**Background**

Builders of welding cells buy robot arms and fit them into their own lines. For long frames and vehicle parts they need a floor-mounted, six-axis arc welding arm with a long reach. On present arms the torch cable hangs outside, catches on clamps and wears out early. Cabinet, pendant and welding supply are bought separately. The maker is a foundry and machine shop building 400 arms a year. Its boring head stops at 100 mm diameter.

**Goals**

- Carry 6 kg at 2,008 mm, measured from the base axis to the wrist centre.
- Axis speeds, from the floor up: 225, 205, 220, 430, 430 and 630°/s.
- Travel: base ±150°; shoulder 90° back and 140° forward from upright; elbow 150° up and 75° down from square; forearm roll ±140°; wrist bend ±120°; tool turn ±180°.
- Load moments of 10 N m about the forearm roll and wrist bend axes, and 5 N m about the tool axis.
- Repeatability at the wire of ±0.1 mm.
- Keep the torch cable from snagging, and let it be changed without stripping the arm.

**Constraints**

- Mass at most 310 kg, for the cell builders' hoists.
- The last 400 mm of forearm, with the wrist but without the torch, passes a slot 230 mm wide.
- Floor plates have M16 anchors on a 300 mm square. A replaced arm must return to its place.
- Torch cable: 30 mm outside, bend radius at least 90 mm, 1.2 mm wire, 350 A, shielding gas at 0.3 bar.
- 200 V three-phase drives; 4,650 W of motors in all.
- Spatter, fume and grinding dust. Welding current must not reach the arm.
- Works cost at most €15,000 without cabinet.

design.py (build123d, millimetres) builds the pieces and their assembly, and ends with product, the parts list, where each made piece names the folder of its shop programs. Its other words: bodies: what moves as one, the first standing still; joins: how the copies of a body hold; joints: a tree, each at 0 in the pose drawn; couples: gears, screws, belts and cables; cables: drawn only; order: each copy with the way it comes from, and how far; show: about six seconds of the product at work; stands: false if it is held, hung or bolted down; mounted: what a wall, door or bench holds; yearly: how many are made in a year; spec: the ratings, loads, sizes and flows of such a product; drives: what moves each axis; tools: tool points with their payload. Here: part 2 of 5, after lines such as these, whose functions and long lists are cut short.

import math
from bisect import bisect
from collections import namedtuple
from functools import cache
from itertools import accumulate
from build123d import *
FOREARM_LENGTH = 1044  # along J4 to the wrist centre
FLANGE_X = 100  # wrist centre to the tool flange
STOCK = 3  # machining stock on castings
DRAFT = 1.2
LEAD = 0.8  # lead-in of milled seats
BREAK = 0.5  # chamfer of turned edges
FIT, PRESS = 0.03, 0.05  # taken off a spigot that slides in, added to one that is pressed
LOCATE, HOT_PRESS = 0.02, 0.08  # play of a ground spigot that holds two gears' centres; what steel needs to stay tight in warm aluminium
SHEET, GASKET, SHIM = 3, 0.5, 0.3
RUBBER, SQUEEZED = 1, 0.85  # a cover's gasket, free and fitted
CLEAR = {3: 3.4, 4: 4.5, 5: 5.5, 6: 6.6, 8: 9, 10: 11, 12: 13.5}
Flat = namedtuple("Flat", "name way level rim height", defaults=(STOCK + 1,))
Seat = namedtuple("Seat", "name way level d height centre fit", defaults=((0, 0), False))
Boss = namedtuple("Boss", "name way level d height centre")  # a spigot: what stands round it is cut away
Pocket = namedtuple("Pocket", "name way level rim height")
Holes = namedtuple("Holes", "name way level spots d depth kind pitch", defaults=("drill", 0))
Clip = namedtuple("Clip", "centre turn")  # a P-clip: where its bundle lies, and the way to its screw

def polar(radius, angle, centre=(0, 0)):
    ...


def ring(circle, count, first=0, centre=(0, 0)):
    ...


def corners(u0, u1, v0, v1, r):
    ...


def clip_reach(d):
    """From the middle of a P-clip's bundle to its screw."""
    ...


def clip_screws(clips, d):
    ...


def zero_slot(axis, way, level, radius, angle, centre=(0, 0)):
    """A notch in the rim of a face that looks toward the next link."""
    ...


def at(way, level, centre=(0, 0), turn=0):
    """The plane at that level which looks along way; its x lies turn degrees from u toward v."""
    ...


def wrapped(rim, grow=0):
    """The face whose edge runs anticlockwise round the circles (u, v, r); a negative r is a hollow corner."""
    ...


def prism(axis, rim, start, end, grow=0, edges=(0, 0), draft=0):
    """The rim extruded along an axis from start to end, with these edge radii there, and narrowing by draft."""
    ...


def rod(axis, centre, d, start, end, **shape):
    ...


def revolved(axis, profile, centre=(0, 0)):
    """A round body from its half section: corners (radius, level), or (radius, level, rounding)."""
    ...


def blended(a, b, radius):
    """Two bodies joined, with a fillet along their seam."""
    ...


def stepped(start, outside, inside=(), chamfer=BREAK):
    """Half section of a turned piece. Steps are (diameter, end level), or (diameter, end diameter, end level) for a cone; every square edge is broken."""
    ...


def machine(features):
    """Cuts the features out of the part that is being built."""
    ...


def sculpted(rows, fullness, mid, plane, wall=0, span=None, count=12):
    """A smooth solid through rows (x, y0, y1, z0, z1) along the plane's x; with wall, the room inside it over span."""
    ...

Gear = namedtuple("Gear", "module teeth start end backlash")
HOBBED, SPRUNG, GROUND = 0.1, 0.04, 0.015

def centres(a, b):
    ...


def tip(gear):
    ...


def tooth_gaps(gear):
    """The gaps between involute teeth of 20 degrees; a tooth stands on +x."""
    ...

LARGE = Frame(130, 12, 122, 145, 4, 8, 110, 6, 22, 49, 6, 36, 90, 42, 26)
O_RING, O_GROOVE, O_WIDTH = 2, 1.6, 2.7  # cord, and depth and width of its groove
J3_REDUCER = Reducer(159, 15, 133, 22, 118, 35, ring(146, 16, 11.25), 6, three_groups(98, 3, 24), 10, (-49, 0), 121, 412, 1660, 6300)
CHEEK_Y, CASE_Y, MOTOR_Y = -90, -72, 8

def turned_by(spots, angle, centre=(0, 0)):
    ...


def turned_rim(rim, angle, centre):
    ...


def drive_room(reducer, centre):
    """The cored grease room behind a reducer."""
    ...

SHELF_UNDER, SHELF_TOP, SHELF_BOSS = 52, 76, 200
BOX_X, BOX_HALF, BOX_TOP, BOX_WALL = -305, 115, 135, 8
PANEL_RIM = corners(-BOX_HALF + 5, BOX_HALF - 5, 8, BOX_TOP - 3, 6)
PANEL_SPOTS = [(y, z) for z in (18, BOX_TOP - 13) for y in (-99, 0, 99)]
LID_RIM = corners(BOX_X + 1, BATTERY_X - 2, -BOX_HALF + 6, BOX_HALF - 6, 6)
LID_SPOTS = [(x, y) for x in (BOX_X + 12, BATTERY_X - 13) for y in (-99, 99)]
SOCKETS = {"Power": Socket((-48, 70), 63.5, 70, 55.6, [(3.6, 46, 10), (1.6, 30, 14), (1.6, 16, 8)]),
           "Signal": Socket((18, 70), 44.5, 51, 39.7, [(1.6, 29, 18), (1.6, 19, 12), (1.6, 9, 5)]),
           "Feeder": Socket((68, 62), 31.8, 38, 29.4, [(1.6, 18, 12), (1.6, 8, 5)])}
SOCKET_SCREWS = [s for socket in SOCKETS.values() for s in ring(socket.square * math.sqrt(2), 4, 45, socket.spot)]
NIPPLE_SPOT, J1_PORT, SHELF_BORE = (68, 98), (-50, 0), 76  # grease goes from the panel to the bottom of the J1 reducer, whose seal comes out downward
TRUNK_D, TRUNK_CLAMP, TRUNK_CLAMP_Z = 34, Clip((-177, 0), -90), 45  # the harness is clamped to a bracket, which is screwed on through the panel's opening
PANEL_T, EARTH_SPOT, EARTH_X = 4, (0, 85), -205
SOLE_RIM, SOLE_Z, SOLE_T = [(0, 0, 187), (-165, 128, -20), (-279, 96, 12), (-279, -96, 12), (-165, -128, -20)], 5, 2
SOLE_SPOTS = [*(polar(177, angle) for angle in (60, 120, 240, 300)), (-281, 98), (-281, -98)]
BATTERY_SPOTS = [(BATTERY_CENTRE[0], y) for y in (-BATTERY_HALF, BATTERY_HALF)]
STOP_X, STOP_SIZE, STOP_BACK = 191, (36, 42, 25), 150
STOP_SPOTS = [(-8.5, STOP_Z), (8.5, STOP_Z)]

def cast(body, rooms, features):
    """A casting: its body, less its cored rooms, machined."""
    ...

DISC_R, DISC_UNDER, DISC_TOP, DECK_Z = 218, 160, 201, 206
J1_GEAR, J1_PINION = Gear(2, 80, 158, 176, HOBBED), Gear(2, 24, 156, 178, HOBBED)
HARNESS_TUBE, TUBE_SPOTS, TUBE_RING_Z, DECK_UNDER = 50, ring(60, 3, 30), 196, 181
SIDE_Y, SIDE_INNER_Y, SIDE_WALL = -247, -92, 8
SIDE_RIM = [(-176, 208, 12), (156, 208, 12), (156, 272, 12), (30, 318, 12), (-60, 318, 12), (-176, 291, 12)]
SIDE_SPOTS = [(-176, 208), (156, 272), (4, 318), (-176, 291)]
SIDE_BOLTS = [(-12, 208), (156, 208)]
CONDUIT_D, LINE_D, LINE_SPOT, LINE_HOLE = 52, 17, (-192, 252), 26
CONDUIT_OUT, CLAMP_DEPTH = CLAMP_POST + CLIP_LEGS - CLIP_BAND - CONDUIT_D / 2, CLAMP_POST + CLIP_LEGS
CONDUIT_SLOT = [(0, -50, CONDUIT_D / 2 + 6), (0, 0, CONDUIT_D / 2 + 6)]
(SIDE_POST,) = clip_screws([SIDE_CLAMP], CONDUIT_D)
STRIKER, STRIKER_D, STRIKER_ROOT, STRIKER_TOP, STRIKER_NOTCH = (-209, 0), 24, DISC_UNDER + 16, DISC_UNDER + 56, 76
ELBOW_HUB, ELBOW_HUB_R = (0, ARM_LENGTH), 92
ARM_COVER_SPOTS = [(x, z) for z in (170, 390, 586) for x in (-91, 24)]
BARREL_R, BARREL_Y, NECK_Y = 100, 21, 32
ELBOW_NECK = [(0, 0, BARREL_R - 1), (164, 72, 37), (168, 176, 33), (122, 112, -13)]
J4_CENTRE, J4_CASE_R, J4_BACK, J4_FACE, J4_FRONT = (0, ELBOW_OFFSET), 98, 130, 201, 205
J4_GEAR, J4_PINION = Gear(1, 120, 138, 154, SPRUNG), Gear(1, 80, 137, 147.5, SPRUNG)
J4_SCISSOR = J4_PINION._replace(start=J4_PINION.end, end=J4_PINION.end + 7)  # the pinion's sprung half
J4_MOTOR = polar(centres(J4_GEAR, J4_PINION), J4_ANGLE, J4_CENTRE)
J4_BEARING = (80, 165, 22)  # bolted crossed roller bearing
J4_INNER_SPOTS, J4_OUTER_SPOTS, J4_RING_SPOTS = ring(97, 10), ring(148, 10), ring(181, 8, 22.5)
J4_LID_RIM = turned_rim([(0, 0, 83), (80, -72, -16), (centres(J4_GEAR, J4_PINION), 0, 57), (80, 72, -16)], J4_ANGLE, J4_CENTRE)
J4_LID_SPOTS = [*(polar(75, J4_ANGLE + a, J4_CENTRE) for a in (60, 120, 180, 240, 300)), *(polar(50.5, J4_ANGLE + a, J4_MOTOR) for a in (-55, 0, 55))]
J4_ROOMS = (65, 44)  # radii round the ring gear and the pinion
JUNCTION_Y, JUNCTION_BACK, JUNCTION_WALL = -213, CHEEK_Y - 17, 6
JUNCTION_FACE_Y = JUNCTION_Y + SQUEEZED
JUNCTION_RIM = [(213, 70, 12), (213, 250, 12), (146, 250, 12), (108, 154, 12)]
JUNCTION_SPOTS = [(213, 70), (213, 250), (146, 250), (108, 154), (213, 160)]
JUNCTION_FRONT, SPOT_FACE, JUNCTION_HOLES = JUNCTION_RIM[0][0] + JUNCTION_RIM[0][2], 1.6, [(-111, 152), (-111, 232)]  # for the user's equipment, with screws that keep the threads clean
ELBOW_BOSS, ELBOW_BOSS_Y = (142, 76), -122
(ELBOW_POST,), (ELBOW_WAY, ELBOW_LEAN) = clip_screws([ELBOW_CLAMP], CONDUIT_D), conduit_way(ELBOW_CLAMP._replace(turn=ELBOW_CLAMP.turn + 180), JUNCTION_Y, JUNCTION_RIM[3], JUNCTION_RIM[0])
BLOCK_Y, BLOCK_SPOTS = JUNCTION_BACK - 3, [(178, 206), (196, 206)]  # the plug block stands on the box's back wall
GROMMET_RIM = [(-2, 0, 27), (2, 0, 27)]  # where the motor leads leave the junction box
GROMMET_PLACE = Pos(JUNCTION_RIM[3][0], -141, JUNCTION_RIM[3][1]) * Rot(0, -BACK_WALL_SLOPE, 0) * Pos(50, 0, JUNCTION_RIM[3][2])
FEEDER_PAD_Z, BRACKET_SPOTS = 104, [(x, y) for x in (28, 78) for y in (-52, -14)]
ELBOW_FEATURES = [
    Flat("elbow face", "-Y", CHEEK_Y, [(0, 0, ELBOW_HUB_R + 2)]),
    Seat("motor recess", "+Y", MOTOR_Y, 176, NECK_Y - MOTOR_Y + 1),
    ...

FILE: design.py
@cache
def elbow_body():
    neck = blended(prism("Y", ELBOW_NECK, CHEEK_Y + 1, NECK_Y, edges=(28, 28)), rod("Y", ELBOW_BOSS, 44, ELBOW_BOSS_Y, CHEEK_Y + 35, edges=(6, 0)), 10)
    with BuildPart() as body:
        add(blended(neck, rod("X", J4_CENTRE, 2 * J4_CASE_R, J4_BACK + 5, J4_FACE + 59, edges=(14, 0)), 12))
        split(bisect_by=at("+X", J4_FACE), keep=Keep.BOTTOM)
        add(rod("Y", (0, 0), 2 * BARREL_R, CHEEK_Y + 12, BARREL_Y, edges=(12, 7)))
        add(rod("Y", (0, 0), 2 * ELBOW_HUB_R, CHEEK_Y - STOCK, CHEEK_Y + 30))
        add(blended(rod("X", J4_CENTRE, 2 * J4_CASE_R, J4_BACK + 5, J4_FACE + STOCK, edges=(8, 0)), rod("X", J4_MOTOR, 118, J4_BACK + 4, J4_FRONT - 11, edges=(0, 14)), 8))
        add(prism("X", J4_LID_RIM, J4_BACK - STOCK, J4_BACK + 10))
        add(prism("Y", JUNCTION_RIM, JUNCTION_FACE_Y - STOCK, CHEEK_Y - 10.5, edges=(0, 5)))
        add(prism("Y", [(190, 96, 11), (190, 248, 11), (148, 248, 11), (112, 154, 11)], CHEEK_Y - 16, CHEEK_Y + 2))
        add(prism("Z", corners(14, 92, -66, 0, 8), 70, FEEDER_PAD_Z + STOCK))
    return body.solid()


@cache
def elbow_rooms():
    seat = J4_BEARING[1] / 2 - STOCK
    with BuildPart() as junction:
        add(prism("Y", JUNCTION_RIM, JUNCTION_Y - 20, JUNCTION_BACK, grow=-JUNCTION_WALL))
        add([rod("Y", spot, 17, JUNCTION_Y - 25, CHEEK_Y) for spot in JUNCTION_SPOTS], mode=Mode.SUBTRACT)
        add([rod("X", spot, 15, JUNCTION_FRONT - 18, JUNCTION_FRONT) for spot in JUNCTION_HOLES], mode=Mode.SUBTRACT)
        add(rod("Y", ELBOW_POST, 19, JUNCTION_Y + CLAMP_DEPTH - 2, CHEEK_Y), mode=Mode.SUBTRACT)
        add([rod("Y", spot, 15, BLOCK_Y - 2, CHEEK_Y) for spot in BLOCK_SPOTS], mode=Mode.SUBTRACT)
        add(ELBOW_WAY * prism("Z", CONDUIT_SLOT, -JUNCTION_WALL - 4, 10))
        add(GROMMET_PLACE * prism("Z", GROMMET_RIM, -JUNCTION_WALL - 4, 10))
    with BuildPart() as rooms:
        add(drive_room(J3_REDUCER, (0, 0)))
        add(rod("Y", (0, 0), 2 * BARREL_R - 40, -46, -15, edges=(8, 8)))
        add(rod("Y", (0, 0), 170, MOTOR_Y + STOCK, NECK_Y + 10))
        add(revolved("X", [(0, J4_BACK - 15), (J4_ROOMS[0], J4_BACK - 15), (J4_ROOMS[0], J4_FRONT - J4_BEARING[2] + STOCK), (seat, J4_FRONT - J4_BEARING[2] + STOCK), (seat, J4_FRONT + 15), (0, J4_FRONT + 15)], J4_CENTRE))
        add(rod("X", J4_MOTOR, 2 * J4_ROOMS[1], J4_BACK - 15, J4_BACK + 32, edges=(0, 4)))
        add(prism("Y", [(106, 3, 15), (164, 72, 26), (86, 66, 15)], CHEEK_Y + 12, NECK_Y - 11, edges=(12, 12)))
        add(rod("Y", (122, 52), 44, 0, NECK_Y + 10))
        add(rod("Y", ELBOW_BOSS, 28, ELBOW_BOSS_Y + 8, CHEEK_Y + 30, edges=(4, 4)))
        add(junction.part)
    return rooms.part


def make_elbow_housing():
    return cast(elbow_body(), elbow_rooms(), ELBOW_FEATURES)


# ---------------------------------------------------------------- forearm
SEAL_RING_T, J4_SEAL = 14, (110, 130, 12)
TUBE_ROOT, TUBE_R, TUBE_WALL, TUBE_END = J4_FRONT + SEAL_RING_T + 1, 61, 6, 655
PLATE, PLATE_T, BEAM_BOLT = 128, 13, 50  # the square flanges between tube and beam
PLATE_RIM = corners(-PLATE / 2, PLATE / 2, -PLATE / 2, PLATE / 2, 14)
LOWER_BOLTS, UPPER_BOLTS = [[(y, z) for y in (-BEAM_BOLT, BEAM_BOLT)] for z in (-BEAM_BOLT, BEAM_BOLT)]
BEAM_PILOT, BEAM_DOWEL = 96, (0, -56)
ROOT_R = 82
TUBE_SEATS = {y: [(x, -30), (x, 30)] for x, y in ((248, -71), (292, -62), (445, -49))}  # pairs of threads for the user's equipment, by the level of their spot faces
TUBE_FEATURES = [
    Flat("spigot end", "-X", J4_FRONT - 5, [(0, 0, 62)]),
    Boss("seal track", "-X", TUBE_ROOT, J4_SEAL[0], TUBE_ROOT - J4_FRONT + 5, (0, 0)),
    Boss("bearing spigot", "-X", J4_FRONT, J4_BEARING[0] - FIT, 5, (0, 0)),
    Holes("gear screws", "-X", J4_FRONT, J4_INNER_SPOTS, 5, 15, "tap"),
    zero_slot("J4", "-X", TUBE_ROOT, ROOT_R - 1, 90),
    *[feature for y, spots in TUBE_SEATS.items() for feature in (Holes("equipment seats", "-Y", y - 8, spots, 11, 8, "flat"), Holes("equipment holes", "-Y", y, spots, 6, 10, "tap"))],
    Flat("flange face", "+X", TUBE_END, corners(-70, 70, -70, 70, 5)),
    Seat("beam pilot", "+X", TUBE_END - 5, BEAM_PILOT, 5, fit=True),
    Holes("lower bolts", "+X", TUBE_END, LOWER_BOLTS, 8, PLATE_T + 1, "through tap"),
    Holes("upper bolts", "+X", TUBE_END, UPPER_BOLTS, CLEAR[8], PLATE_T + 1),
    Holes("dowel", "+X", TUBE_END, [BEAM_DOWEL], 5, 8, "blind ream"),
]


@cache
def tube_body():
    with BuildPart() as body:
        add(revolved("X", [(0, J4_FRONT - 5 - STOCK), (J4_SEAL[0] / 2 + STOCK, J4_FRONT - 5 - STOCK), (J4_SEAL[0] / 2 + STOCK, TUBE_ROOT - STOCK), (ROOT_R, TUBE_ROOT - STOCK), (ROOT_R, 244, 30),
                           (72, 290, 200), (TUBE_R, 370, 300), (TUBE_R - 1, TUBE_END - PLATE_T, 3), (PLATE / 2 - 0.5, TUBE_END - PLATE_T), (PLATE / 2 - 0.5, TUBE_END - 8), (0, TUBE_END - 8)]))
        add(prism("X", PLATE_RIM, TUBE_END - PLATE_T, TUBE_END + STOCK))
    return body.solid()


@cache
def tube_rooms():
    inside, pilot = TUBE_R - TUBE_WALL, BEAM_PILOT / 2 - STOCK
    with BuildPart() as rooms:
        add(revolved("X", [(0, 170), (33, 170), (33, 230), (73, 232, 6), (65, 290, 200), (inside, 370, 300), (inside - 1, TUBE_END - 26, 10), (pilot, TUBE_END - 14), (pilot, TUBE_END + 30), (0, TUBE_END + 30)]))
        add([rod("Y", spot, 14, y - 5, y + 16, edges=(0, 3)) for y, spots in TUBE_SEATS.items() for spot in spots], mode=Mode.SUBTRACT)
    return rooms.part


def make_forearm_tube():
    return cast(tube_body(), tube_rooms(), TUBE_FEATURES)


def belt_centres(teeth, a, b):
    """The distance at which a belt of so many teeth is taut on two pulleys."""
    spare = BELT_PITCH * (teeth - (a + b) / 2) / 4
    return spare + math.sqrt(spare ** 2 - (BELT_PITCH * (a - b) / math.pi) ** 2 / 8)


BEAM_INNER_Y, BEAM_FLOOR_Y, BEAM_RIM_Y, BEAM_WALL = -83, -91, -133, 5
TIP, TIP_R = (FOREARM_LENGTH, 0), 50
BEAM_RIM = [(674, -4, 12), (800, -76, -60), (*TIP, TIP_R), (800, 44, 60), (674, 78, 12)]
BEAM_SPOTS = [(671, -7), (803, -9), (940, -28), (1087, 0), (952, 62), (818, 94), (671, 81)]
BEAM_BOX_ROWS = [(660, -88, 60, -60, 86), (700, -88, 58, -58, 90), (750, -88, 50, -52, 94), (802, -88, 40, -44, 92)]
HAUNCH_H, HAUNCH_L, HAUNCH_R = 12, 84, 100  # the beam's floor thickens toward the box
BEAM_MOUTH = Plane((798, -60, -25), z_dir=(3, 3, -5))  # the slant on which the torch cable comes out
BELT_PITCH, BELT_WIDTH, PULLEY_WIDTH = 3, 9, 12  # HTD 3M
Belt = namedtuple("Belt", "teeth motor_teeth driven_teeth z seat_y")
BELTS = {"J5": Belt(233, 40, 48, 50, BEAM_FLOOR_Y), "J6": Belt(265, 16, 56, 42, BEAM_FLOOR_Y - 15)}
WRIST_MOTORS = {name: (FOREARM_LENGTH - math.sqrt(belt_centres(*belt[:3]) ** 2 - belt.z ** 2), belt.z) for name, belt in BELTS.items()}
MOTOR_PLATE_T, MOTOR_PLATE_HALF = 4, 35
J5_BODY, J5_FLANGE, J5_FLANGE_T, J5_OUTPUT, J5_BORE, J5_RATIO = 68, 90, 6, 60, 21, 50  # flat strain wave unit
J5_SPOTS, HUB_SPOTS, J5_PULLEY_SPOTS = ring(80, 8, 22.5), [polar(26, s * a) for a in (75, 117, 159) for s in (1, -1)], ring(29, 4)
HUB_DOWEL, LEAD_GLAND, LEAD_WALL_X = (-24, 0), (-20, 20), TUBE_END + 8  # the wrist motors' leads enter their room through a gland
# A wall shuts the motors' room off from the torch cable, which slides under it and round its upturned end
PARTITION_RIM, PARTITION_T = [(620, 17, 10), (750, 97, 90), (620, 177, 10)], 5


def plate_spots(name):
    x, z = WRIST_MOTORS[name]
    return [(x, z - MOTOR_PLATE_HALF), (x, z + MOTOR_PLATE_HALF)]


BEAM_FEATURES = [
    Flat("spigot end", "-X", TUBE_END - 4, [(0, 0, 56)]),
    Boss("spigot", "-X", TUBE_END, BEAM_PILOT - FIT, 4, (0, 0)),
    Holes("upper bolts", "-X", TUBE_END, UPPER_BOLTS, 8, 14, "tap"),
    Holes("lower bolts", "-X", TUBE_END, LOWER_BOLTS, CLEAR[8], PLATE_T + 1),
    Holes("dowel", "-X", TUBE_END, [BEAM_DOWEL], 5, 8, "blind ream"),
    Holes("lead gland", "-X", TUBE_END - 4, [LEAD_GLAND], 20, LEAD_WALL_X - TUBE_END + 4, "through tap", 1.5),
    Flat("cover face", "-Y", BEAM_RIM_Y, corners(650, 1100, -60, 110, 5)),
    Holes("cover screws", "-Y", BEAM_RIM_Y, BEAM_SPOTS, 4, 11, "tap"),
    *[feature for name, belt in BELTS.items() for feature in (
        Pocket(f"{name} plate seat", "-Y", belt.seat_y, corners(WRIST_MOTORS[name][0] - 26, WRIST_MOTORS[name][0] + 26, belt.z - 42, belt.z + 42, 8), STOCK + 1),
        Holes(f"{name} plate screws", "-Y", belt.seat_y, plate_spots(name), 5, 10, "tap"))],
    Flat("J5 face", "+Y", BEAM_INNER_Y, [(*TIP, J5_FLANGE / 2 + 3)]),
    Seat("J5 pilot", "+Y", BEAM_INNER_Y - 14, J5_BODY, 14, TIP, True),
    zero_slot("J5", "+Y", BEAM_INNER_Y, TIP_R + 1, 90, TIP),
    Holes("J5 screws", "+Y", BEAM_INNER_Y, turned_by(J5_SPOTS, 0, TIP), 3, 7.5, "tap"),
]


@cache
def beam_body():
    with BuildPart() as box:  # the wrist motors lie in it, above the torch cable
        add(sculpted(BEAM_BOX_ROWS, (5, 2.4), 8, Plane.XY, count=6))
        split(bisect_by=BEAM_MOUTH, keep=Keep.BOTTOM)
    inner, box_end = BEAM_INNER_Y - 1, BEAM_BOX_ROWS[-1][0]
    with BuildPart() as haunch:
        add(prism("Y", BEAM_RIM, BEAM_RIM_Y - STOCK, inner + HAUNCH_H, draft=DRAFT))
        split(bisect_by=Plane((box_end + HAUNCH_L, inner, 0), z_dir=(HAUNCH_H, HAUNCH_L, 0)), keep=Keep.BOTTOM)
        fillet(haunch.edges().filter_by(Axis.Z).group_by(Axis.Y)[-1].sort_by(Axis.X)[-1], HAUNCH_R)
        fillet([edge for face in haunch.faces() if abs(face.normal_at().Y) < 0.1 for edge in face.edges() if edge.bounding_box().min.Y > BEAM_RIM_Y], 5)
    with BuildPart() as body:
        add(prism("Y", BEAM_RIM, BEAM_RIM_Y - STOCK, inner, edges=(0, 5), draft=DRAFT))
        add(haunch.part)
        add(rod("Y", TIP, J5_FLANGE + 2, BEAM_INNER_Y - 8, BEAM_INNER_Y + STOCK))
        add(box.part)
        add(prism("Y", corners(664, 798, 20, 80, 4), BEAM_INNER_Y - 4, -60))
        add(prism("X", PLATE_RIM, TUBE_END - STOCK, TUBE_END + PLATE_T, grow=2))  # it stands proud of the tube's flange
        add(rod("X", (0, 0), BEAM_PILOT + 2 * STOCK, TUBE_END - 4 - STOCK, TUBE_END))
        add([rod("X", spot, 19, TUBE_END + PLATE_T, 790) for spot in LOWER_BOLTS], mode=Mode.SUBTRACT)
    return body.solid()


@cache
def beam_rooms():
    with BuildPart() as trough:
        add(prism("Y", BEAM_RIM, BEAM_RIM_Y - 15, BEAM_FLOOR_Y, grow=-BEAM_WALL - 1))
        add([rod("Y", spot, 11, BEAM_RIM_Y - 20, BEAM_INNER_Y) for spot in BEAM_SPOTS], mode=Mode.SUBTRACT)
        add(rod("Y", TIP, 100, BEAM_INNER_Y - 12, BEAM_INNER_Y), mode=Mode.SUBTRACT)
        for name, belt in BELTS.items():
            x, z = WRIST_MOTORS[name]
            add(prism("Y", corners(x - 18, x + 18, z - 41, z + 41, 7), belt.seat_y - STOCK, BEAM_INNER_Y), mode=Mode.SUBTRACT)
    with BuildPart() as hollow:
        add(sculpted(BEAM_BOX_ROWS, (5, 2.4), 8, Plane.XY, 7, (TUBE_END + PLATE_T + 2, 795), 5))
        add(prism("X", corners(-100, -74, -70, 110, 2), 650, 810), mode=Mode.SUBTRACT)
        add([rod("X", spot, 30, 650, 810) for spot in LOWER_BOLTS], mode=Mode.SUBTRACT)
        add([rod("X", spot, 18, 650, TUBE_END + 21) for spot in UPPER_BOLTS], mode=Mode.SUBTRACT)
        add(rod("X", (0, 0), 78, LEAD_WALL_X, TUBE_END + 25))
    with BuildPart() as motor_room:
        add(hollow.part)
        split(bisect_by=BEAM_MOUTH.offset(-PARTITION_T), keep=Keep.BOTTOM)
        add(prism("Y", PARTITION_RIM, -100, 100), mode=Mode.INTERSECT)
    with BuildPart() as rooms:
        add(hollow.part)
        add(rod("X", (0, 0), 78, TUBE_END - 25, LEAD_WALL_X))
        add(rod("X", (0, 6), 56, 780, 815))
        extrude(rooms.part & BEAM_MOUTH.offset(-4) * Face.make_rect(400, 400), amount=10, dir=BEAM_MOUTH.z_dir)  # a blunt lip at the mouth
        add(prism("Y", PARTITION_RIM, -100, 100, grow=PARTITION_T), mode=Mode.SUBTRACT)
        add(motor_room.part)
        add(trough.part)
        add([prism("Y", corners(x - 22.5, x + 22.5, z - 30, z + 24, 4), -115, -60) for x, z in WRIST_MOTORS.values()])
        add(rod("Y", TIP, J5_BODY - 2 * STOCK, -105, BEAM_INNER_Y + 15))
    return rooms.part


def make_wrist_beam():
    return cast(beam_body(), beam_rooms(), BEAM_FEATURES)


# ---------------------------------------------------------------- wrist
HUB_R, HUB_Y, HUB_TOP_Y = 45, BEAM_INNER_Y + 2 * J5_FLANGE_T, -56
RING_D, RING_TOP, RING_FACE = 113, 42, 62
J6_GEAR, J6_PINION = Gear(0.7, 108, 52, 60, GROUND), Gear(0.7, 17, 51, 60.5, GROUND)
J6_SHAFT_Y, GEAR_LID_Y = -centres(J6_GEAR, J6_PINION), -26
J6_BEARING = (60, 90, 13)  # crossed roller bearing
RING_SPOTS = ring(101.5, 8, 22.5)
# The ring's spigot and the pinion's bearing seats are cut in one set-up, and so are the ring's two bores: they hold the J6 gears' centres
RING_SPIGOT, RING_SPIGOT_H = 92, 5
J6_SEAT = RING_FACE + RING_SPIGOT_H
WRIST_PLUG, LID_PLUG, GREASE_WAY = (53, 12), (-3, 0), (-33, 9)  # grease goes in at the hub, through the spur gears' room to the bevel gears, and out at the lid
GEAR_LID_SPOTS = [(-16.5, 0), (25, -14), (25, 14)]
CABLE_BORE = 40  # for the torch cable
BEARING_688, BEARING_698 = (8, 16, 5), (8, 19, 6)
BEARING_PRESS = 0.008  # k5 and N7
INNER_BEARING_X, OUTER_BEARING_X, GEAR_FLOOR, COLLAR_X = 20.5, 42, J6_GEAR.start - 1, 48
# A shim lies on each side of the outer bearing and of the sleeve's flange: changing them over sets each bevel gear's mounting distance
PINION_SHOULDER_X, SLEEVE_SEAT_Y, SLEEVE_FLANGE = OUTER_BEARING_X + BEARING_698[2], HUB_Y + 5 + SHIM, 30
CIRCLIP_X, CIRCLIP_GROOVE = PINION_SHOULDER_X + SHIM, 20  # DIN 472; it takes the bevel wheel's thrust
WRIST_FEATURES = [
    Flat("spigot end", "+X", J6_SEAT, [(0, 0, 52)]),
    Boss("ring spigot", "+X", RING_FACE, RING_SPIGOT - LOCATE, RING_SPIGOT_H, (0, 0)),
    Seat("gear room", "+X", GEAR_FLOOR, 82, J6_SEAT + 1 - GEAR_FLOOR),
    Seat("collar room", "+X", COLLAR_X, CABLE_BORE + 12, GEAR_FLOOR - COLLAR_X),
    Seat("seal tube seat", "+X", RING_TOP - 2, CABLE_BORE + 4, COLLAR_X - RING_TOP + 2, fit=True),
    Seat("outer bearing seat", "+X", OUTER_BEARING_X - SHIM, BEARING_698[1] - BEARING_PRESS, J6_SEAT - OUTER_BEARING_X + SHIM, (J6_SHAFT_Y, 0), True),
    Seat("inner bearing seat", "+X", INNER_BEARING_X - 1, BEARING_688[1] - BEARING_PRESS, OUTER_BEARING_X - SHIM - INNER_BEARING_X + 1, (J6_SHAFT_Y, 0), True),
    Seat("circlip groove", "+X", CIRCLIP_X, CIRCLIP_GROOVE, 1.1, (J6_SHAFT_Y, 0)),
    Holes("ring screws", "+X", RING_FACE, RING_SPOTS, 4, 10.5, "tap"),
    Holes("grease way", "+X", GEAR_FLOOR, [GREASE_WAY], 3.5, GEAR_FLOOR - INNER_BEARING_X + 1),
    zero_slot("J6", "+X", RING_FACE, RING_D / 2 - 1, 0),
    Flat("hub face", "-Y", HUB_Y - 2, corners(-50, 70, -50, 50, 5)),
    Seat("J5 output pilot", "-Y", HUB_Y, J5_OUTPUT, 2, fit=True),
    Seat("sleeve seat", "-Y", SLEEVE_SEAT_Y, SLEEVE_FLANGE, SLEEVE_SEAT_Y - HUB_Y, fit=True),
    Holes("pinion way", "-Y", SLEEVE_SEAT_Y, [(0, 0)], 19, 8),
    Holes("hub dowel", "-Y", HUB_Y, [HUB_DOWEL], 4, 7, "blind ream"),
    Holes("grease plug", "-Y", HUB_Y - 2, [WRIST_PLUG], 10, 10, "tap", 1),
    Holes("grease inlet", "-Y", HUB_Y - 2, [WRIST_PLUG], 4, 36),
    zero_slot("J5", "-Y", HUB_Y - 2, HUB_R - 1, 90),
    Holes("hub screws", "-Y", HUB_Y, HUB_SPOTS, CLEAR[4], HUB_TOP_Y - HUB_Y),
    Flat("lid face", "+Y", GEAR_LID_Y, corners(-26, 33, -26, 26, 6)),
    Pocket("bevel room", "+Y", -62, corners(-11, 21, -17, 17, 5.5), GEAR_LID_Y + 63),
    Holes("hub screw seats", "+Y", GEAR_LID_Y, HUB_SPOTS, 8, GEAR_LID_Y - HUB_TOP_Y + 1, "flat"),
    Holes("lid screws", "+Y", GEAR_LID_Y, GEAR_LID_SPOTS, 3, 7, "tap"),
]


@cache
def wrist_body():
    with BuildPart() as body:
        add(revolved("X", [(0, RING_TOP), (RING_D / 2 - 1, RING_TOP, 9), (RING_D / 2, J6_SEAT + STOCK), (0, J6_SEAT + STOCK)]))
        add(prism("Y", [(0, 0, HUB_R), (55, -24, 10), (55, 24, 10)], HUB_Y - 2 - STOCK, HUB_TOP_Y, edges=(0, 5)))
        add(prism("Y", [(0, 0, 21.5), (25, -15.5, 6), (25, 15.5, 6)], HUB_TOP_Y - 2, GEAR_LID_Y + STOCK))
        add(prism("Y", [(24, -12, 8), (54, -26, 8), (54, 26, 8), (24, 12, 8)], HUB_TOP_Y - 2, GEAR_LID_Y - 2, edges=(0, 4)))
    return body.solid()


@cache
def wrist_rooms():
    core, mouth = CABLE_BORE / 2 - 1, CABLE_BORE / 2 + 2 + LEAD
    return revolved("X", [(0, RING_TOP - 12), (mouth, RING_TOP - 12), (mouth, RING_TOP), (core, RING_TOP + mouth - core), (core, J6_GEAR.start + 1),
                          (38, J6_GEAR.start + 1), (38, RING_FACE + 18), (0, RING_FACE + 18)])


def make_wrist_housing():
    return cast(wrist_body(), wrist_rooms(), WRIST_FEATURES)


# ---------------------------------------------------------------- turned pieces: the axis is z, and levels are those of their link
Turned = namedtuple("Turned", "start outside inside features chamfer", defaults=((), (), BREAK))
Keyway = namedtuple("Keyway", "width to")  # DIN 6885


def blank(piece):
    return revolved("Z", stepped(piece.start, piece.outside, piece.inside, piece.chamfer))


def ring_bore(d):
    """The bore of the O-ring that seals a spigot of this diameter."""
    return d - 2 * O_GROOVE


def ring_groove(d, z):
    return Pos(0, 0, z - O_WIDTH / 2) * make_washer(ring_bore(d), d + 2, O_WIDTH)


def turned(piece, gear=None, keyway=None):
    """A piece from the lathe with its holes and flats, teeth and keyway."""
    with BuildPart() as part:
        add(blank(piece))
        machine(piece.features)
        if gear:
            add(tooth_gaps(gear), mode=Mode.SUBTRACT)
        if keyway:
            with Locations((keyway.to / 2, 0, 0)):
                Box(keyway.to, keyway.width, 1000, mode=Mode.SUBTRACT)
    return part.solid()


J1_INPUT_D, J1_INPUT_TOP, J1_GEAR_SPOTS = 96, J1_GEAR.start + 3, ring(80, 6)
J1_WEB = J1_GEAR.end - 5.5  # the screws' heads lie below the teeth
J1_CENTRE_GEAR = Turned(J1_GEAR.start, [(tip(J1_GEAR), J1_GEAR.end)], [(J1_INPUT_D, J1_INPUT_TOP), (HARNESS_TUBE + 6, J1_WEB), (92, J1_GEAR.end)],
                        [Holes("screws", "+Z", J1_WEB, J1_GEAR_SPOTS, CLEAR[5], J1_WEB - J1_INPUT_TOP)])
J1_SHOULDER_Z = DECK_Z - LARGE.pilot_h - 1
J1_MOTOR_PINION = Turned(J1_PINION.start, [(tip(J1_PINION), J1_PINION.end), (36, J1_SHOULDER_Z)], [(LARGE.shaft, J1_SHOULDER_Z)])
J1_KEYWAY, J4_KEYWAY = Keyway(LARGE.key, 13.8), Keyway(5, 9.3)
TUBE_FLANGE_T, TUBE_BORE, TUBE_FOOT = 6, HARNESS_TUBE - 8, SHELF_TOP - 10
SEAL_CONE, SEAL_CONE_L = 4, 7.5  # 15 degrees, to lead a seal's lip on
J1_TUBE = Turned(TUBE_FOOT, [(HARNESS_TUBE - SEAL_CONE, HARNESS_TUBE - FIT, TUBE_FOOT + SEAL_CONE_L), (HARNESS_TUBE - FIT, DECK_Z), (68, DECK_Z + TUBE_FLANGE_T)], [(TUBE_BORE, DECK_Z + TUBE_FLANGE_T)],
                 [Holes("screws", "+Z", DECK_Z + TUBE_FLANGE_T, TUBE_SPOTS, CLEAR[4], TUBE_FLANGE_T)], 0.6)
HARNESS_BUSH = Turned(-22, [(TUBE_BORE + 3 * PRESS, 0), (HARNESS_TUBE - SEAL_CONE, 4)], [(TUBE_BORE - 2, TUBE_BORE - 4, -18), (TUBE_BORE - 4, -4), (TUBE_BORE - 4, TUBE_BORE + 1, 4)])  # one in each end of the tube
BUFFER, STRIKER_FOOT = (23.4, 30, 19), BOX_TOP + 5  # the buffer is stretched over the pin

STRIKER_PIN = Turned(STRIKER_FOOT, [(STRIKER_D + PRESS, STRIKER_TOP)], chamfer=1)  # a bent one is replaced

J4_SEAT, J4_BORE, J4_INNER_SEAL = J4_FRONT - J4_BEARING[2], 66, (65, 80, 8)
J4_RING_GEAR = Turned(J4_GEAR.start, [(tip(J4_GEAR), J4_GEAR.end), (108, J4_SEAT), (J4_BEARING[0] - LOCATE, J4_SEAT + 5)], [(J4_INNER_SEAL[1], J4_GEAR.start + J4_INNER_SEAL[2]), (J4_BORE, J4_SEAT + 5)],
                      [Holes("screws", "-Z", J4_GEAR.start, J4_INNER_SPOTS, CLEAR[5], J4_SEAT - J4_GEAR.start)])
GEARHEAD_SHAFT, GEARHEAD_L, GEARHEAD_RATIO, GEARHEAD_PILOT, GEARHEAD_CIRCLE, SHRINK = 14, 52, 40, 50, 72, 0.02  # the pinion is shrunk on over its key
GEARHEAD_SPOTS, J4_HUB_X, J4_WASHER_X = ring(GEARHEAD_CIRCLE, 4), J4_PINION.start - 10, J4_PINION.end + 3.5
# The J4 pinion is a scissor gear. Four springs turn its front half against the ring gear's other flanks with 7.6 N m, more than the wrist's rated load asks,
# and so take up the backlash, warm or cold. A spring pin in a wide hole keeps the halves' teeth in line while they are out of mesh
Coil = namedtuple("Coil", "wire outer coils free fitted")
SCISSOR_SPRING, SPRING_R, SPRING_ANGLES, SCISSOR_HUB = Coil(1.6, 8, 7, 20, 18), 26, range(0, 360, 90), 30
SCISSOR_PIN, SPRING_PIN_D, SPRING_PIN_L, SPRING_PIN_WALL = polar(SPRING_R, 45), 3, 12, 0.6  # ISO 8752
HUB_CLIP_X, HUB_GROOVE, HUB_CLIP_T, J4_HUB_END = J4_SCISSOR.end + 0.05, (28.6, 1.6), 1.5, J4_SCISSOR.end + 4  # DIN 471, 30 x 1.5


def spring_pockets(way, side):
    """Half of each spring lies in each half of the gear. It presses on one end of the pocket, which a cross slot makes flat."""
    r, seat = SCISSOR_SPRING.outer / 2 + 0.2, SCISSOR_SPRING.fitted / 2
    floor = J4_SCISSOR.start - r if way[0] == "+" else J4_SCISSOR.start + r
    rims = [corners(SPRING_R - half, SPRING_R + half, *sorted((side * seat, side * end)), 2.2) for half, end in ((r, -seat - 2.5), (r + 2.2, seat - 5))]
    return [Pocket("spring pocket", way, floor, turned_rim(rim, angle, (0, 0)), r) for angle in SPRING_ANGLES for rim in rims]


J4_MOTOR_PINION = Turned(J4_HUB_X, [(SCISSOR_HUB, J4_PINION.start), (tip(J4_PINION), J4_PINION.end), (SCISSOR_HUB - FIT, J4_HUB_END)], [(GEARHEAD_SHAFT, J4_WASHER_X), (21, J4_HUB_END)],
                         [*spring_pockets("+Z", 1), Holes("pin", "+Z", J4_PINION.end, [SCISSOR_PIN], SPRING_PIN_D, 7)])
J4_SCISSOR_GEAR = Turned(J4_SCISSOR.start, [(tip(J4_SCISSOR), J4_SCISSOR.end)], [(SCISSOR_HUB, J4_SCISSOR.end)],
                         [*spring_pockets("-Z", -1), Holes("pin", "-Z", J4_SCISSOR.start, [SCISSOR_PIN], SPRING_PIN_D + 0.3, J4_SCISSOR.end - J4_SCISSOR.start)])
SEAL_RING_END, J4_LID_T, J4_LID_FACE = J4_FRONT + SEAL_RING_T, 10, J4_BACK - GASKET
J4_LID_X = J4_LID_FACE - J4_LID_T
J4_RING_SEAL = J4_BEARING[1] + 1  # the O-ring behind the seal ring
J4_SEAL_RING = Turned(J4_FACE, [(2 * J4_CASE_R, SEAL_RING_END)], [(J4_BEARING[1] + 2 * O_WIDTH, J4_FACE + O_GROOVE), (J4_BEARING[1], J4_FRONT + 0.2), (J4_SEAL[1] - 4, SEAL_RING_END - J4_SEAL[2]), (J4_SEAL[1], SEAL_RING_END)],
                      [Holes("screws", "+Z", SEAL_RING_END, J4_RING_SPOTS, CLEAR[6], SEAL_RING_END - J4_FACE)], 0.8)
BARB, BARB_PLAY, GUIDE_PLAY = 0.6, 0.15, 0.4  # on the cable guides, which are free to swell in their tubes; the barb's ramp is 30 degrees
WEAR_SLEEVE = (J4_SEAL[0] - PRESS, J4_SEAL[0] + 0.5, 13)  # the J4 seal's lip runs on it


def seal_tube(start, seat, collar, track, track_end, end):
    """An inner seal's lip runs on its hardened track. It is pressed in from the gear room up to its collar, so that grease pushes it home."""
    return Turned(start, [(seat + HOT_PRESS, collar), (seat + 4, collar + 2), (track, track_end), (track, track - 2, end)], [(track - 4, end)], chamfer=0.2)


def cable_guide(tube, start, flange, mouth, bore, end):
    """It lines a seal tube, which it holds between its flange and a barb."""
    (hole, tube_end), = tube.inside
    d, barb = hole - GUIDE_PLAY, tube_end + BARB_PLAY
    return Turned(start, [(flange, tube.start), (d, barb), (hole + 2 * BARB, d, barb + 1.4), (d, end - 4), (d, d - 1.6, end)], [*mouth, (bore, end)])


J4_GUIDE_END, J4_GUIDE_BORE = TUBE_ROOT + 14, 56
J4_SEAL_TUBE = seal_tube(J4_LID_X, J4_BORE, J4_LID_FACE, J4_INNER_SEAL[0], J4_GEAR.start + 6, J4_GEAR.start + 10)
J4_GUIDE = cable_guide(J4_SEAL_TUBE, J4_LID_X - 5, J4_BORE + 6, [(J4_BORE, J4_GUIDE_BORE, J4_LID_X)], J4_GUIDE_BORE, J4_GUIDE_END)

J6_SEAL, J6_INNER_SEAL = (70, 85, 8), (42, 52, 7)
J6_CLAMP, J6_JOINT, RING_END, RING_COUNTERBORE = J6_SEAT + J6_BEARING[2], J6_SEAT + 10, 90, 7
CLAMP_GAP = 0.15  # under wrist ring and tool flange, so that their screws clamp the bearing's rings; sealant fills it
FLANGE_SPOTS, FLANGE_DOWEL, TOOL_SPOTS, TOOL_DOWEL = ring(51, 6), polar(25.5, 90), ring(60, 6, 30), polar(30, 15)  # the tool face: its bore as the pilot, six M4 and a dowel
J6_RING_GEAR = Turned(J6_GEAR.start, [(tip(J6_GEAR), J6_GEAR.end), (68, J6_SEAT), (J6_BEARING[0], J6_JOINT)], [(J6_INNER_SEAL[1], J6_GEAR.start + J6_INNER_SEAL[2]), (CABLE_BORE + 1, J6_JOINT)],
                      [Holes("flange screws", "+Z", J6_JOINT, FLANGE_SPOTS, 4, 10.5, "tap"), Holes("flange dowel", "+Z", J6_JOINT, [FLANGE_DOWEL], 4, 7, "blind ream")])
WRIST_RING = Turned(RING_FACE + CLAMP_GAP, [(RING_D, RING_END)], [(RING_SPIGOT, J6_SEAT + 0.2), (J6_BEARING[1], J6_CLAMP), (82, RING_END - J6_SEAL[2]), (J6_SEAL[1], RING_END)],
                    [Holes("screws", "+Z", RING_END, RING_SPOTS, CLEAR[4], RING_END - RING_FACE), Holes("counterbores", "+Z", RING_END, RING_SPOTS, 8, RING_COUNTERBORE, "flat")])
TOOL_FLANGE = Turned(J6_JOINT + CLAMP_GAP, [(J6_BEARING[0] - FIT, J6_CLAMP), (J6_SEAL[0], FLANGE_X)], [(CABLE_BORE, FLANGE_X)],
                     [Holes("screws", "+Z", FLANGE_X, FLANGE_SPOTS, CLEAR[4], FLANGE_X - J6_JOINT), Holes("counterbores", "+Z", FLANGE_X, FLANGE_SPOTS, 8, 5, "flat"),
                      Holes("tool screws", "+Z", FLANGE_X, TOOL_SPOTS, 4, 10.5, "tap"), Holes("tool dowel", "+Z", FLANGE_X, [TOOL_DOWEL], 4, 7, "blind ream"),
                      Holes("gear dowel", "-Z", J6_JOINT + CLAMP_GAP, [FLANGE_DOWEL], 4, 7, "blind ream"), zero_slot("J6", "+Z", FLANGE_X, J6_SEAL[0] / 2 + 1.5, 0)])
J6_GUIDE_X, J6_GUIDE_BORE = RING_TOP - 9, CABLE_BORE - 6
J6_SEAL_TUBE = seal_tube(RING_TOP - 1, CABLE_BORE + 4, COLLAR_X, J6_INNER_SEAL[0], J6_GEAR.start + 3.5, J6_GEAR.start + 6.5)
J6_GUIDE = cable_guide(J6_SEAL_TUBE, J6_GUIDE_X, CABLE_BORE + 8, [(CABLE_BORE + 5, CABLE_BORE - 3, J6_GUIDE_X + 3.5), (CABLE_BORE - 3, J6_GUIDE_BORE, RING_TOP - 1)], J6_GUIDE_BORE, FLANGE_X - 6)
BEVEL_MODULE, BEVEL_TEETH, BEVEL_FACE, LAPPED = 1, (15, 30), 5, 0.01  # the pair is lapped together, and each tooth is that much thin
WHEEL_PIN_X, PINION_PIN, SHOULDER_D = 16.5, 62.7, 10
J6_PINION_SHAFT = Turned(6, [(BEARING_698[0] + BEARING_PRESS, PINION_SHOULDER_X), (SHOULDER_D, J6_PINION.start), (tip(J6_PINION), J6_PINION.end)], (),
                         [Holes("cross pin", "+X", 4, [(0, WHEEL_PIN_X)], 3, 8, "ream")], 0.3)
# A lip seal in the sleeve's mouth and an O-ring round its flange keep the bevel gears' grease off the belts
SLEEVE_START, SLEEVE_END, SLEEVE_SEAT, J6_INPUT_SEAL = -SLEEVE_SEAT_Y + SHIM, 112, BEARING_688[1] - BEARING_PRESS, (SHOULDER_D, 17, 4)
SLEEVE_RING_Z, INPUT_SEAL_Z = (SLEEVE_START - HUB_Y - SHIM) / 2, SLEEVE_START + J6_INPUT_SEAL[2]
INPUT_BEARING_Z = INPUT_SEAL_Z + 1
J6_SLEEVE = Turned(SLEEVE_START, [(SLEEVE_FLANGE - FIT, -HUB_Y - SHIM), (J5_BORE - 1, SLEEVE_END)],
                   [(J6_INPUT_SEAL[1], INPUT_SEAL_Z), (SLEEVE_SEAT, INPUT_BEARING_Z + BEARING_688[2]), (14, SLEEVE_END - BEARING_688[2] - 0.1), (SLEEVE_SEAT, SLEEVE_END)], chamfer=0.3)
INPUT_END, INPUT_FLAT, COLLAR_Z = 122, 3.5, SLEEVE_START - 0.5
J6_INPUT_SHAFT = Turned(56, [(6, COLLAR_Z), (SHOULDER_D - 1, SHOULDER_D, COLLAR_Z + 1), (SHOULDER_D, INPUT_BEARING_Z), (BEARING_688[0] + BEARING_PRESS, INPUT_END)], (),
                        [Holes("cross pin", "+X", 3, [(0, PINION_PIN)], 2, 6, "ream"), Flat("pulley flat", "+X", INPUT_FLAT, corners(-12, 12, SLEEVE_END + 1, INPUT_END + 10, 1), 2),
                         Holes("end screw", "+Z", INPUT_END, [(0, 0)], 4, 9, "tap")], 0.3)
# Spacers between the inner rings keep the clamping force off the balls
J6_INPUT_SPACER, J6_PINION_SPACER = [Turned(start + BEARING_688[2], [(SHOULDER_D, end)], [(BEARING_688[0] + 0.1, end)], chamfer=0.2)
                                     for start, end in ((INPUT_BEARING_Z, SLEEVE_END - BEARING_688[2]), (INNER_BEARING_X, OUTER_BEARING_X))]

# The welding current stays inside: the power hose runs through mount and sensor to a pin in the torch body's brass core, which a laminate sleeve parts from the shell
MOUNT_X, SENSOR_X, BOOT_X, BODY_X, BODY_END = FLANGE_X + SHEET, 138, 188, 240, 276
MOUNT_D, MOUNT_NECK, MOUNT_T, TOOL_PILOT = 74, 44, 8, 3.5
HOSE_BUSH = 26  # a lip in the insulator stops the outer hose, and keeps the power hose off the mount
SLEEVED_HOLE, SHOULDER_WASHER_T = 6, 1.5  # the screws are insulated from the mount
SENSOR_PILOT, SENSOR_FOOT, SENSOR_LOCK_X, SENSOR_DOWEL, LEAD_WINDOW_X = 28, 127, 132, polar(17.5, 210), 120  # a dowel clocks the sensor, and two dog-point screws clamp its spigot
TORCH_INSULATOR = Turned(FLANGE_X - TOOL_PILOT, [(CABLE_BORE - FIT, FLANGE_X), (MOUNT_D, MOUNT_X), (CABLE_BORE - FIT, MOUNT_X + TOOL_PILOT)], [(32, MOUNT_X), (HOSE_BUSH, MOUNT_X + TOOL_PILOT)],
                         [Holes("screws", "+Z", MOUNT_X, TOOL_SPOTS, SLEEVED_HOLE, SHEET), Holes("dowel", "+Z", MOUNT_X, [TOOL_DOWEL], 4.2, SHEET)])
TORCH_MOUNT = Turned(MOUNT_X, [(MOUNT_D, MOUNT_X + MOUNT_T), (MOUNT_NECK, SENSOR_X)], [(CABLE_BORE, MOUNT_X + TOOL_PILOT + 0.3), (SENSOR_PILOT, SENSOR_X)],
                     [Holes("screws", "-Z", MOUNT_X, TOOL_SPOTS, SLEEVED_HOLE, MOUNT_T), Holes("dowel", "-Z", MOUNT_X, [TOOL_DOWEL], 4, 5.5, "blind ream"),
                      *[Holes("sensor screw", way, MOUNT_NECK / 2, [(0, SENSOR_LOCK_X)], 6, 9, "through tap") for way in ("+X", "+Y")],
                      Holes("sensor dowel", "+Z", SENSOR_X, [SENSOR_DOWEL], 4, 7, "blind ream"), Holes("lead window", "-Y", -MOUNT_NECK / 2, [(0, LEAD_WINDOW_X)], 12, 12)])
# The neck is silver-brazed into the core, and they are changed as one. An insulating dowel keys core and shell together, and a dog-point screw enters the shell:
# they set the way that the neck points. The insulator's rib lies between the core's shoulder and the power pin
NECK_D, NECK_BORE, NECK_THREAD, NECK_SLEEVE = 12, 6, 14, 14
NECK_START, NECK_STRAIGHT, NECK_R, NECK_ANGLE, NECK_TAIL = 244, 48, 100, 55, 54
CORE_D, CORE_X, CORE_END, PIN_THREAD, SLEEVE_D, SHELL_D, SHELL_X, SHELL_LIP = 20, 216, 264, 12, 26, 34, 222, 268
DOG, DOG_L, LOCK_SCREW_L, SHELL_LOCK_X, CORE_DOWEL, CORE_DOWEL_X, RIB_D = 4, 1.5, 8, 228, (4, 10), 237, 17
NECK_SOCKET, NECK_BUSH = NECK_D + 0.1, (NECK_SLEEVE, CORE_D + 0.5, 18)
TORCH_BODY = Turned(CORE_X, [(RIB_D - 0.1, SHELL_X), (CORE_D - 1, CORE_D + PRESS, SHELL_X + 1), (CORE_D + PRESS, CORE_END)],
                    [(PIN_THREAD, CORE_X + 14), (PIN_THREAD - 1, CORE_X + 17), (NECK_BORE, NECK_START), (NECK_SOCKET, CORE_END - 0.5), (NECK_SOCKET, NECK_SOCKET + 1, CORE_END)],
                    [Holes("dowel", "+X", (CORE_D + PRESS) / 2, [(0, CORE_DOWEL_X)], CORE_DOWEL[0], 3.5, "dimple")], 0.1)
BODY_INSULATOR = Turned(CORE_X - 6, [(SLEEVE_D + PRESS, SHELL_LIP)], [(CORE_D, CORE_X + 0.1), (RIB_D, SHELL_X), (CORE_D, SHELL_LIP)],
                        [Holes("dowel", "+X", SLEEVE_D / 2 + PRESS, [(0, CORE_DOWEL_X)], CORE_DOWEL[0], 4)], 0.3)
BODY_SHELL = Turned(SHELL_X, [(SHELL_D - FIT, BODY_END - 10), (SHELL_D - FIT, 24, BODY_END)], [(SLEEVE_D, SHELL_LIP), (CORE_D + 0.2, BODY_END)],
                    [Holes("dowel", "+X", SHELL_D / 2, [(0, CORE_DOWEL_X)], CORE_DOWEL[0], 4.5, "ream"), Holes("dog", "+X", SHELL_D / 2, [(0, SHELL_LOCK_X)], DOG, 4.5)])
# The tip holder is tightened by its flats until its floor bears on the neck's end, which carries the current and seals the gas.
# The bush screws onto the tip holder (M10 x 1), and the nozzle onto the bush (M16 x 1)
HOLDER_THREAD, NOZZLE_THREAD, HOLDER_START, HOLDER_SHOULDER, BUSH_SHOULDER, BUSH_END, RELIEF = 10, 16, -12, 6, 9, 20, 1.5
HOLDER_FLATS, HOLDER_UNDERCUT = 13, (NECK_D + 0.4, 2)
TIP_HOLDER = Turned(HOLDER_START, [(15, HOLDER_SHOULDER), (8.6, HOLDER_SHOULDER + RELIEF), (HOLDER_THREAD, BUSH_END), (8.6, 36)], [(NECK_D, -HOLDER_UNDERCUT[1]), (HOLDER_UNDERCUT[0], 0), (5, 25), (6, 36)],
                    [Holes("gas holes", "+X", 4.3, [(0, BUSH_END + 2.5)], 2.5, 8.6),
                     *[Pocket("spanner flat", "+Z", 1, turned_rim(corners(HOLDER_FLATS / 2, HOLDER_FLATS / 2 + 11, -11, 11, 5.2), angle, (0, 0)), HOLDER_SHOULDER) for angle in (0, 180)]], 0.3)
NOZZLE_BUSH = Turned(HOLDER_START - 2, [(19, HOLDER_START), (16.9, BUSH_SHOULDER), (14.4, BUSH_SHOULDER + RELIEF), (NOZZLE_THREAD, BUSH_END)], [(15.1, HOLDER_SHOULDER), (HOLDER_THREAD, BUSH_END)], chamfer=0.2)
NOZZLE = Turned(HOLDER_START, [(19.5, 56), (19.5, 15, 76)], [(17, BUSH_SHOULDER + 0.5), (NOZZLE_THREAD, BUSH_END + 2), (15, 56), (15, 12, 56.9), (12, 76)], chamfer=0.3)
NECK_BEND = Pos(NECK_START + NECK_STRAIGHT, 0, -NECK_R)
NOZZLE_PLACE = NECK_BEND * Rot(0, NECK_ANGLE, 0) * Pos(NECK_TAIL, 0, NECK_R) * Rot(0, 90, 0)


def make_j1_centre_gear():
    return turned(J1_CENTRE_GEAR, J1_GEAR)


def make_j1_pinion():
    return turned(J1_MOTOR_PINION, J1_PINION, J1_KEYWAY)


def make_harness_tube():
    with BuildPart() as tube:
        add(turned(J1_TUBE))
        add(ring_groove(HARNESS_TUBE, TUBE_RING_Z), mode=Mode.SUBTRACT)
    return tube.solid()


def make_harness_bush():
    return turned(HARNESS_BUSH)


def make_striker():
    return turned(STRIKER_PIN)


def make_j4_ring_gear():
    return turned(J4_RING_GEAR, J4_GEAR)


def make_j4_pinion():
    with BuildPart() as pinion:
        add(turned(J4_MOTOR_PINION, J4_PINION, J4_KEYWAY))
        add(Pos(0, 0, HUB_CLIP_X) * make_washer(HUB_GROOVE[0], SCISSOR_HUB + 2, HUB_GROOVE[1]), mode=Mode.SUBTRACT)
    return pinion.solid()


def make_j4_scissor_gear():
    return turned(J4_SCISSOR_GEAR, J4_SCISSOR)


def make_scissor_pin():
    with BuildPart() as pin:
        add(make_pin(SPRING_PIN_D, SPRING_PIN_L))
        add(rod("Z", (0, 0), SPRING_PIN_D - 2 * SPRING_PIN_WALL, 0, SPRING_PIN_L), mode=Mode.SUBTRACT)
        with Locations((0, -SPRING_PIN_D / 2, SPRING_PIN_L / 2)):
            Box(0.6 * SPRING_PIN_WALL, SPRING_PIN_D, SPRING_PIN_L, mode=Mode.SUBTRACT)
    return pin.solid()


def make_scissor_spring():
    return make_washer(SCISSOR_SPRING.outer - 2 * SCISSOR_SPRING.wire, SCISSOR_SPRING.outer, SCISSOR_SPRING.fitted)


def make_j4_seal_ring():
    return turned(J4_SEAL_RING)


def make_j4_seal_tube():
    return turned(J4_SEAL_TUBE)


def make_j4_cable_guide():
    return turned(J4_GUIDE)


def make_j6_ring_gear():
    return turned(J6_RING_GEAR, J6_GEAR)


def make_wrist_ring():
    return turned(WRIST_RING)


def make_tool_flange():
    return turned(TOOL_FLANGE)


def make_j6_seal_tube():
    return turned(J6_SEAL_TUBE)


def make_j6_cable_guide():
    return turned(J6_GUIDE)


def make_j6_pinion_shaft():
    return turned(J6_PINION_SHAFT, J6_PINION)


def make_j6_bearing_sleeve():
    with BuildPart() as sleeve:
        add(turned(J6_SLEEVE))
        add(ring_groove(SLEEVE_FLANGE, SLEEVE_RING_Z), mode=Mode.SUBTRACT)
    return sleeve.solid()


def make_j6_input_shaft():
    return turned(J6_INPUT_SHAFT)


def make_j6_input_spacer():
    return turned(J6_INPUT_SPACER)


def make_j6_pinion_spacer():
    return turned(J6_PINION_SPACER)


def make_torch_insulator():
    return turned(TORCH_INSULATOR)


def make_torch_mount():
    return turned(TORCH_MOUNT)


def make_torch_body():
    return turned(TORCH_BODY)


def make_body_insulator():
    return turned(BODY_INSULATOR)


def make_body_shell():
    return turned(BODY_SHELL)


def make_tip_holder():
    return turned(TIP_HOLDER)


def make_nozzle_bush():
    return turned(NOZZLE_BUSH)


def make_nozzle():
    return turned(NOZZLE)


def neck_tube(d, bore, start=0, short=0):
    """A tube along the neck, from start, and ending so far short of the neck's end."""
    with BuildPart() as tube:
        with BuildLine(Plane.XZ) as path:
            Line((start, 0), (NECK_STRAIGHT, 0))
            bend = JernArc((NECK_STRAIGHT, 0), (1, 0), NECK_R, -NECK_ANGLE)
            PolarLine(bend @ 1, NECK_TAIL - short, -NECK_ANGLE)
        with BuildSketch(Plane.YZ.offset(start)):
            Circle(d / 2)
            Circle(bore / 2, mode=Mode.SUBTRACT)
        sweep(path=path.line)
    return tube.solid()


def make_torch_neck():
    return neck_tube(NECK_D, NECK_BORE)


def make_j1_stop():
    width, depth, height = STOP_SIZE
    with BuildPart() as stop:
        Box(depth, width, height, align=(Align.MIN, Align.CENTER, Align.CENTER))
        machine([Holes("screws", "+X", depth, [(y, 0) for y, _ in STOP_SPOTS], CLEAR[10], depth)])
    return stop.solid()


# ---------------------------------------------------------------- sheet pieces: the face that lies on the link is z = 0
Plate = namedtuple("Plate", "rim thickness holes features windows", defaults=((), ()))  # holes (spots, diameter) and windows are cut with the outline


def flat_face(plate):
    with BuildSketch() as flat:
        add(wrapped(plate.rim))
        for spots, d in plate.holes:
            with Locations(*spots):
                Circle(d / 2, mode=Mode.SUBTRACT)
        for window in plate.windows:
            add(wrapped(window), mode=Mode.SUBTRACT)
    return flat.face()


def sheet(plate):
    with BuildPart() as part:
        extrude(flat_face(plate), amount=plate.thickness, dir=(0, 0, 1))
        machine(plate.features)
    return part.solid()


def threads_in(thickness, spots, m, pitch=0):
    return Holes(f"M{m} threads", "+Z", thickness, spots, m, thickness, "through tap", pitch)


def box_gasket(rim, wall, holes):
    """A frame a little wider than the box's wall, whose window runs round the screws."""
    screws = [spot for spots, _ in holes for spot in spots]
    middle = sum((Vector(c[:2]) for c in rim), Vector()) / len(rim)
    spots = sorted({*screws, *(c[:2] for c in rim)}, key=lambda s: math.atan2(s[1] - middle.Y, s[0] - middle.X))
    out, window = rim[0][2] - wall - 1, []
    for before, here, after in zip(spots[-1:] + spots, spots, spots[1:] + spots[:1]):
        come, go = (math.degrees(math.atan2(b[1] - a[1], b[0] - a[0])) for a, b in ((before, here), (here, after)))
        window += [(*polar(out - 3, come - 90, polar(-13, come, here)), 3), (*here, -8), (*polar(out - 3, go - 90, polar(13, go, here)), 3)] if here in screws else [(*here, out)]
    return Plate(rim, RUBBER, holes, windows=[window])


SIDE_CLIPS, ARM_CLIPS, ELBOW_CLIPS = [Clip((8, 284), -24)], [Clip((-30, 208), 0), Clip((-28, 530), -6)], [Clip((123, 146), -24), Clip((134, 216), 22)]
# Two clips keep the feeder line and the motor leads out of the lower arm's way when the elbow folds back. They lie under a screw of the feeder bracket and one of the J4 cover
BRACKET_CLIP_SPOT, LEAD_CLIP_SPOT, LEAD_CLIP_D, LEAD_CLIP_TURN = BRACKET_SPOTS[2], J4_LID_SPOTS[2], 18, -70
BRACKET_CLIP = Clip(polar(clip_reach(LINE_D), 0, BRACKET_CLIP_SPOT), 180)
LEAD_CLIP = Clip(polar(-clip_reach(LEAD_CLIP_D), LEAD_CLIP_TURN, LEAD_CLIP_SPOT), LEAD_CLIP_TURN)
CLINCH_HOLE = 8.7  # for an M6 self-clinching nut
PANEL = Plate(PANEL_RIM, PANEL_T, [(PANEL_SPOTS, CLEAR[5]), *[([socket.spot], socket.shell + 0.7) for socket in SOCKETS.values()]], [threads_in(PANEL_T, SOCKET_SCREWS, 4), threads_in(PANEL_T, [NIPPLE_SPOT], 10, 1)])
BATTERY_LID = Plate(LID_RIM, SHEET, [(LID_SPOTS, CLEAR[5]), (BATTERY_SPOTS, CLEAR[4])])
SIDE_PLATE = Plate(SIDE_RIM, SHEET, [([*SIDE_SPOTS, SIDE_POST], CLEAR[6]), (SIDE_BOLTS, CLEAR[8]), (clip_screws(SIDE_CLIPS, LINE_D), CLINCH_HOLE)])
EAR_X, EAR_Z, EAR_LENGTH, EAR_R, GLAND_HOLE, GLAND_OUT = -190, (216, 288), 92, 6, 25.5, 52  # the side plate's ear, which holds the feeder line
EAR_HOLES = [((sum(EAR_Z) / 2, GLAND_OUT), GLAND_HOLE), ((EAR_Z[1] - 11, GLAND_OUT), CLINCH_HOLE)]  # the gland, and above it a screw for the line's screen
ARM_COVER = Plate([(-94, 162, 10), (-58, 156, -12), (-10, 156, -12), (22, 162, 10), (24, 390, 10), (22, 590, 10), (-10, 604, -12), (-58, 604, -12), (-94, 590, 10), (-97, 390, 10)],
                  SHEET, [(ARM_COVER_SPOTS, CLEAR[6]), (clip_screws(ARM_CLIPS, LINE_D), CLINCH_HOLE)])
ELBOW_COVER = Plate(JUNCTION_RIM, SHEET, [(JUNCTION_SPOTS, CLEAR[5]), ([ELBOW_POST], CLEAR[6]), (clip_screws(ELBOW_CLIPS, LINE_D), CLINCH_HOLE)])
SIDE_GASKET = box_gasket(SIDE_RIM, SIDE_WALL, [(SIDE_SPOTS, CLEAR[6]), (SIDE_BOLTS, CLEAR[8])])
ELBOW_GASKET = box_gasket(JUNCTION_RIM, JUNCTION_WALL, [(JUNCTION_SPOTS, CLEAR[5])])
SOLE_PLATE = Plate([(u, -v, r - 0.5) for u, v, r in SOLE_RIM[::-1]], SOLE_T, [(SOLE_SPOTS, CLEAR[4])])
TRUNK_BRACKET_Y, TRUNK_BRACKET_END, TRUNK_BRACKET_H = (-38, 24), TRUNK_CLAMP.centre[0] + 11, 30
BEAM_COVER = Plate(BEAM_RIM, SHEET, [(BEAM_SPOTS, CLEAR[4])])
BRACKET_T, GEAR_LID_TOP = 8, GEAR_LID_Y + GASKET + SHEET
GEAR_LID = Plate([(0, 0, 21), (25, -15, 6), (25, 15, 6)], SHEET, [(GEAR_LID_SPOTS, CLEAR[3])], [threads_in(SHEET, [LID_PLUG], 10, 1)])
LID_GASKET = Plate(GEAR_LID.rim, GASKET, GEAR_LID.holes, windows=[corners(-11, 20, -14, 14, 5.5)])
FEEDER_X, FEEDER_SPOTS = (-150, -32), [(x, y) for x in (-136, -110) for y in (-32, 24)]
FEEDER_BRACKET = Plate([(-142, -58, 8), (84, -58, 8), (84, -8, 8), (10, 10, -10), (-36, 30, 8), (-142, 30, 8)], BRACKET_T, [(BRACKET_SPOTS + FEEDER_SPOTS, CLEAR[6])])
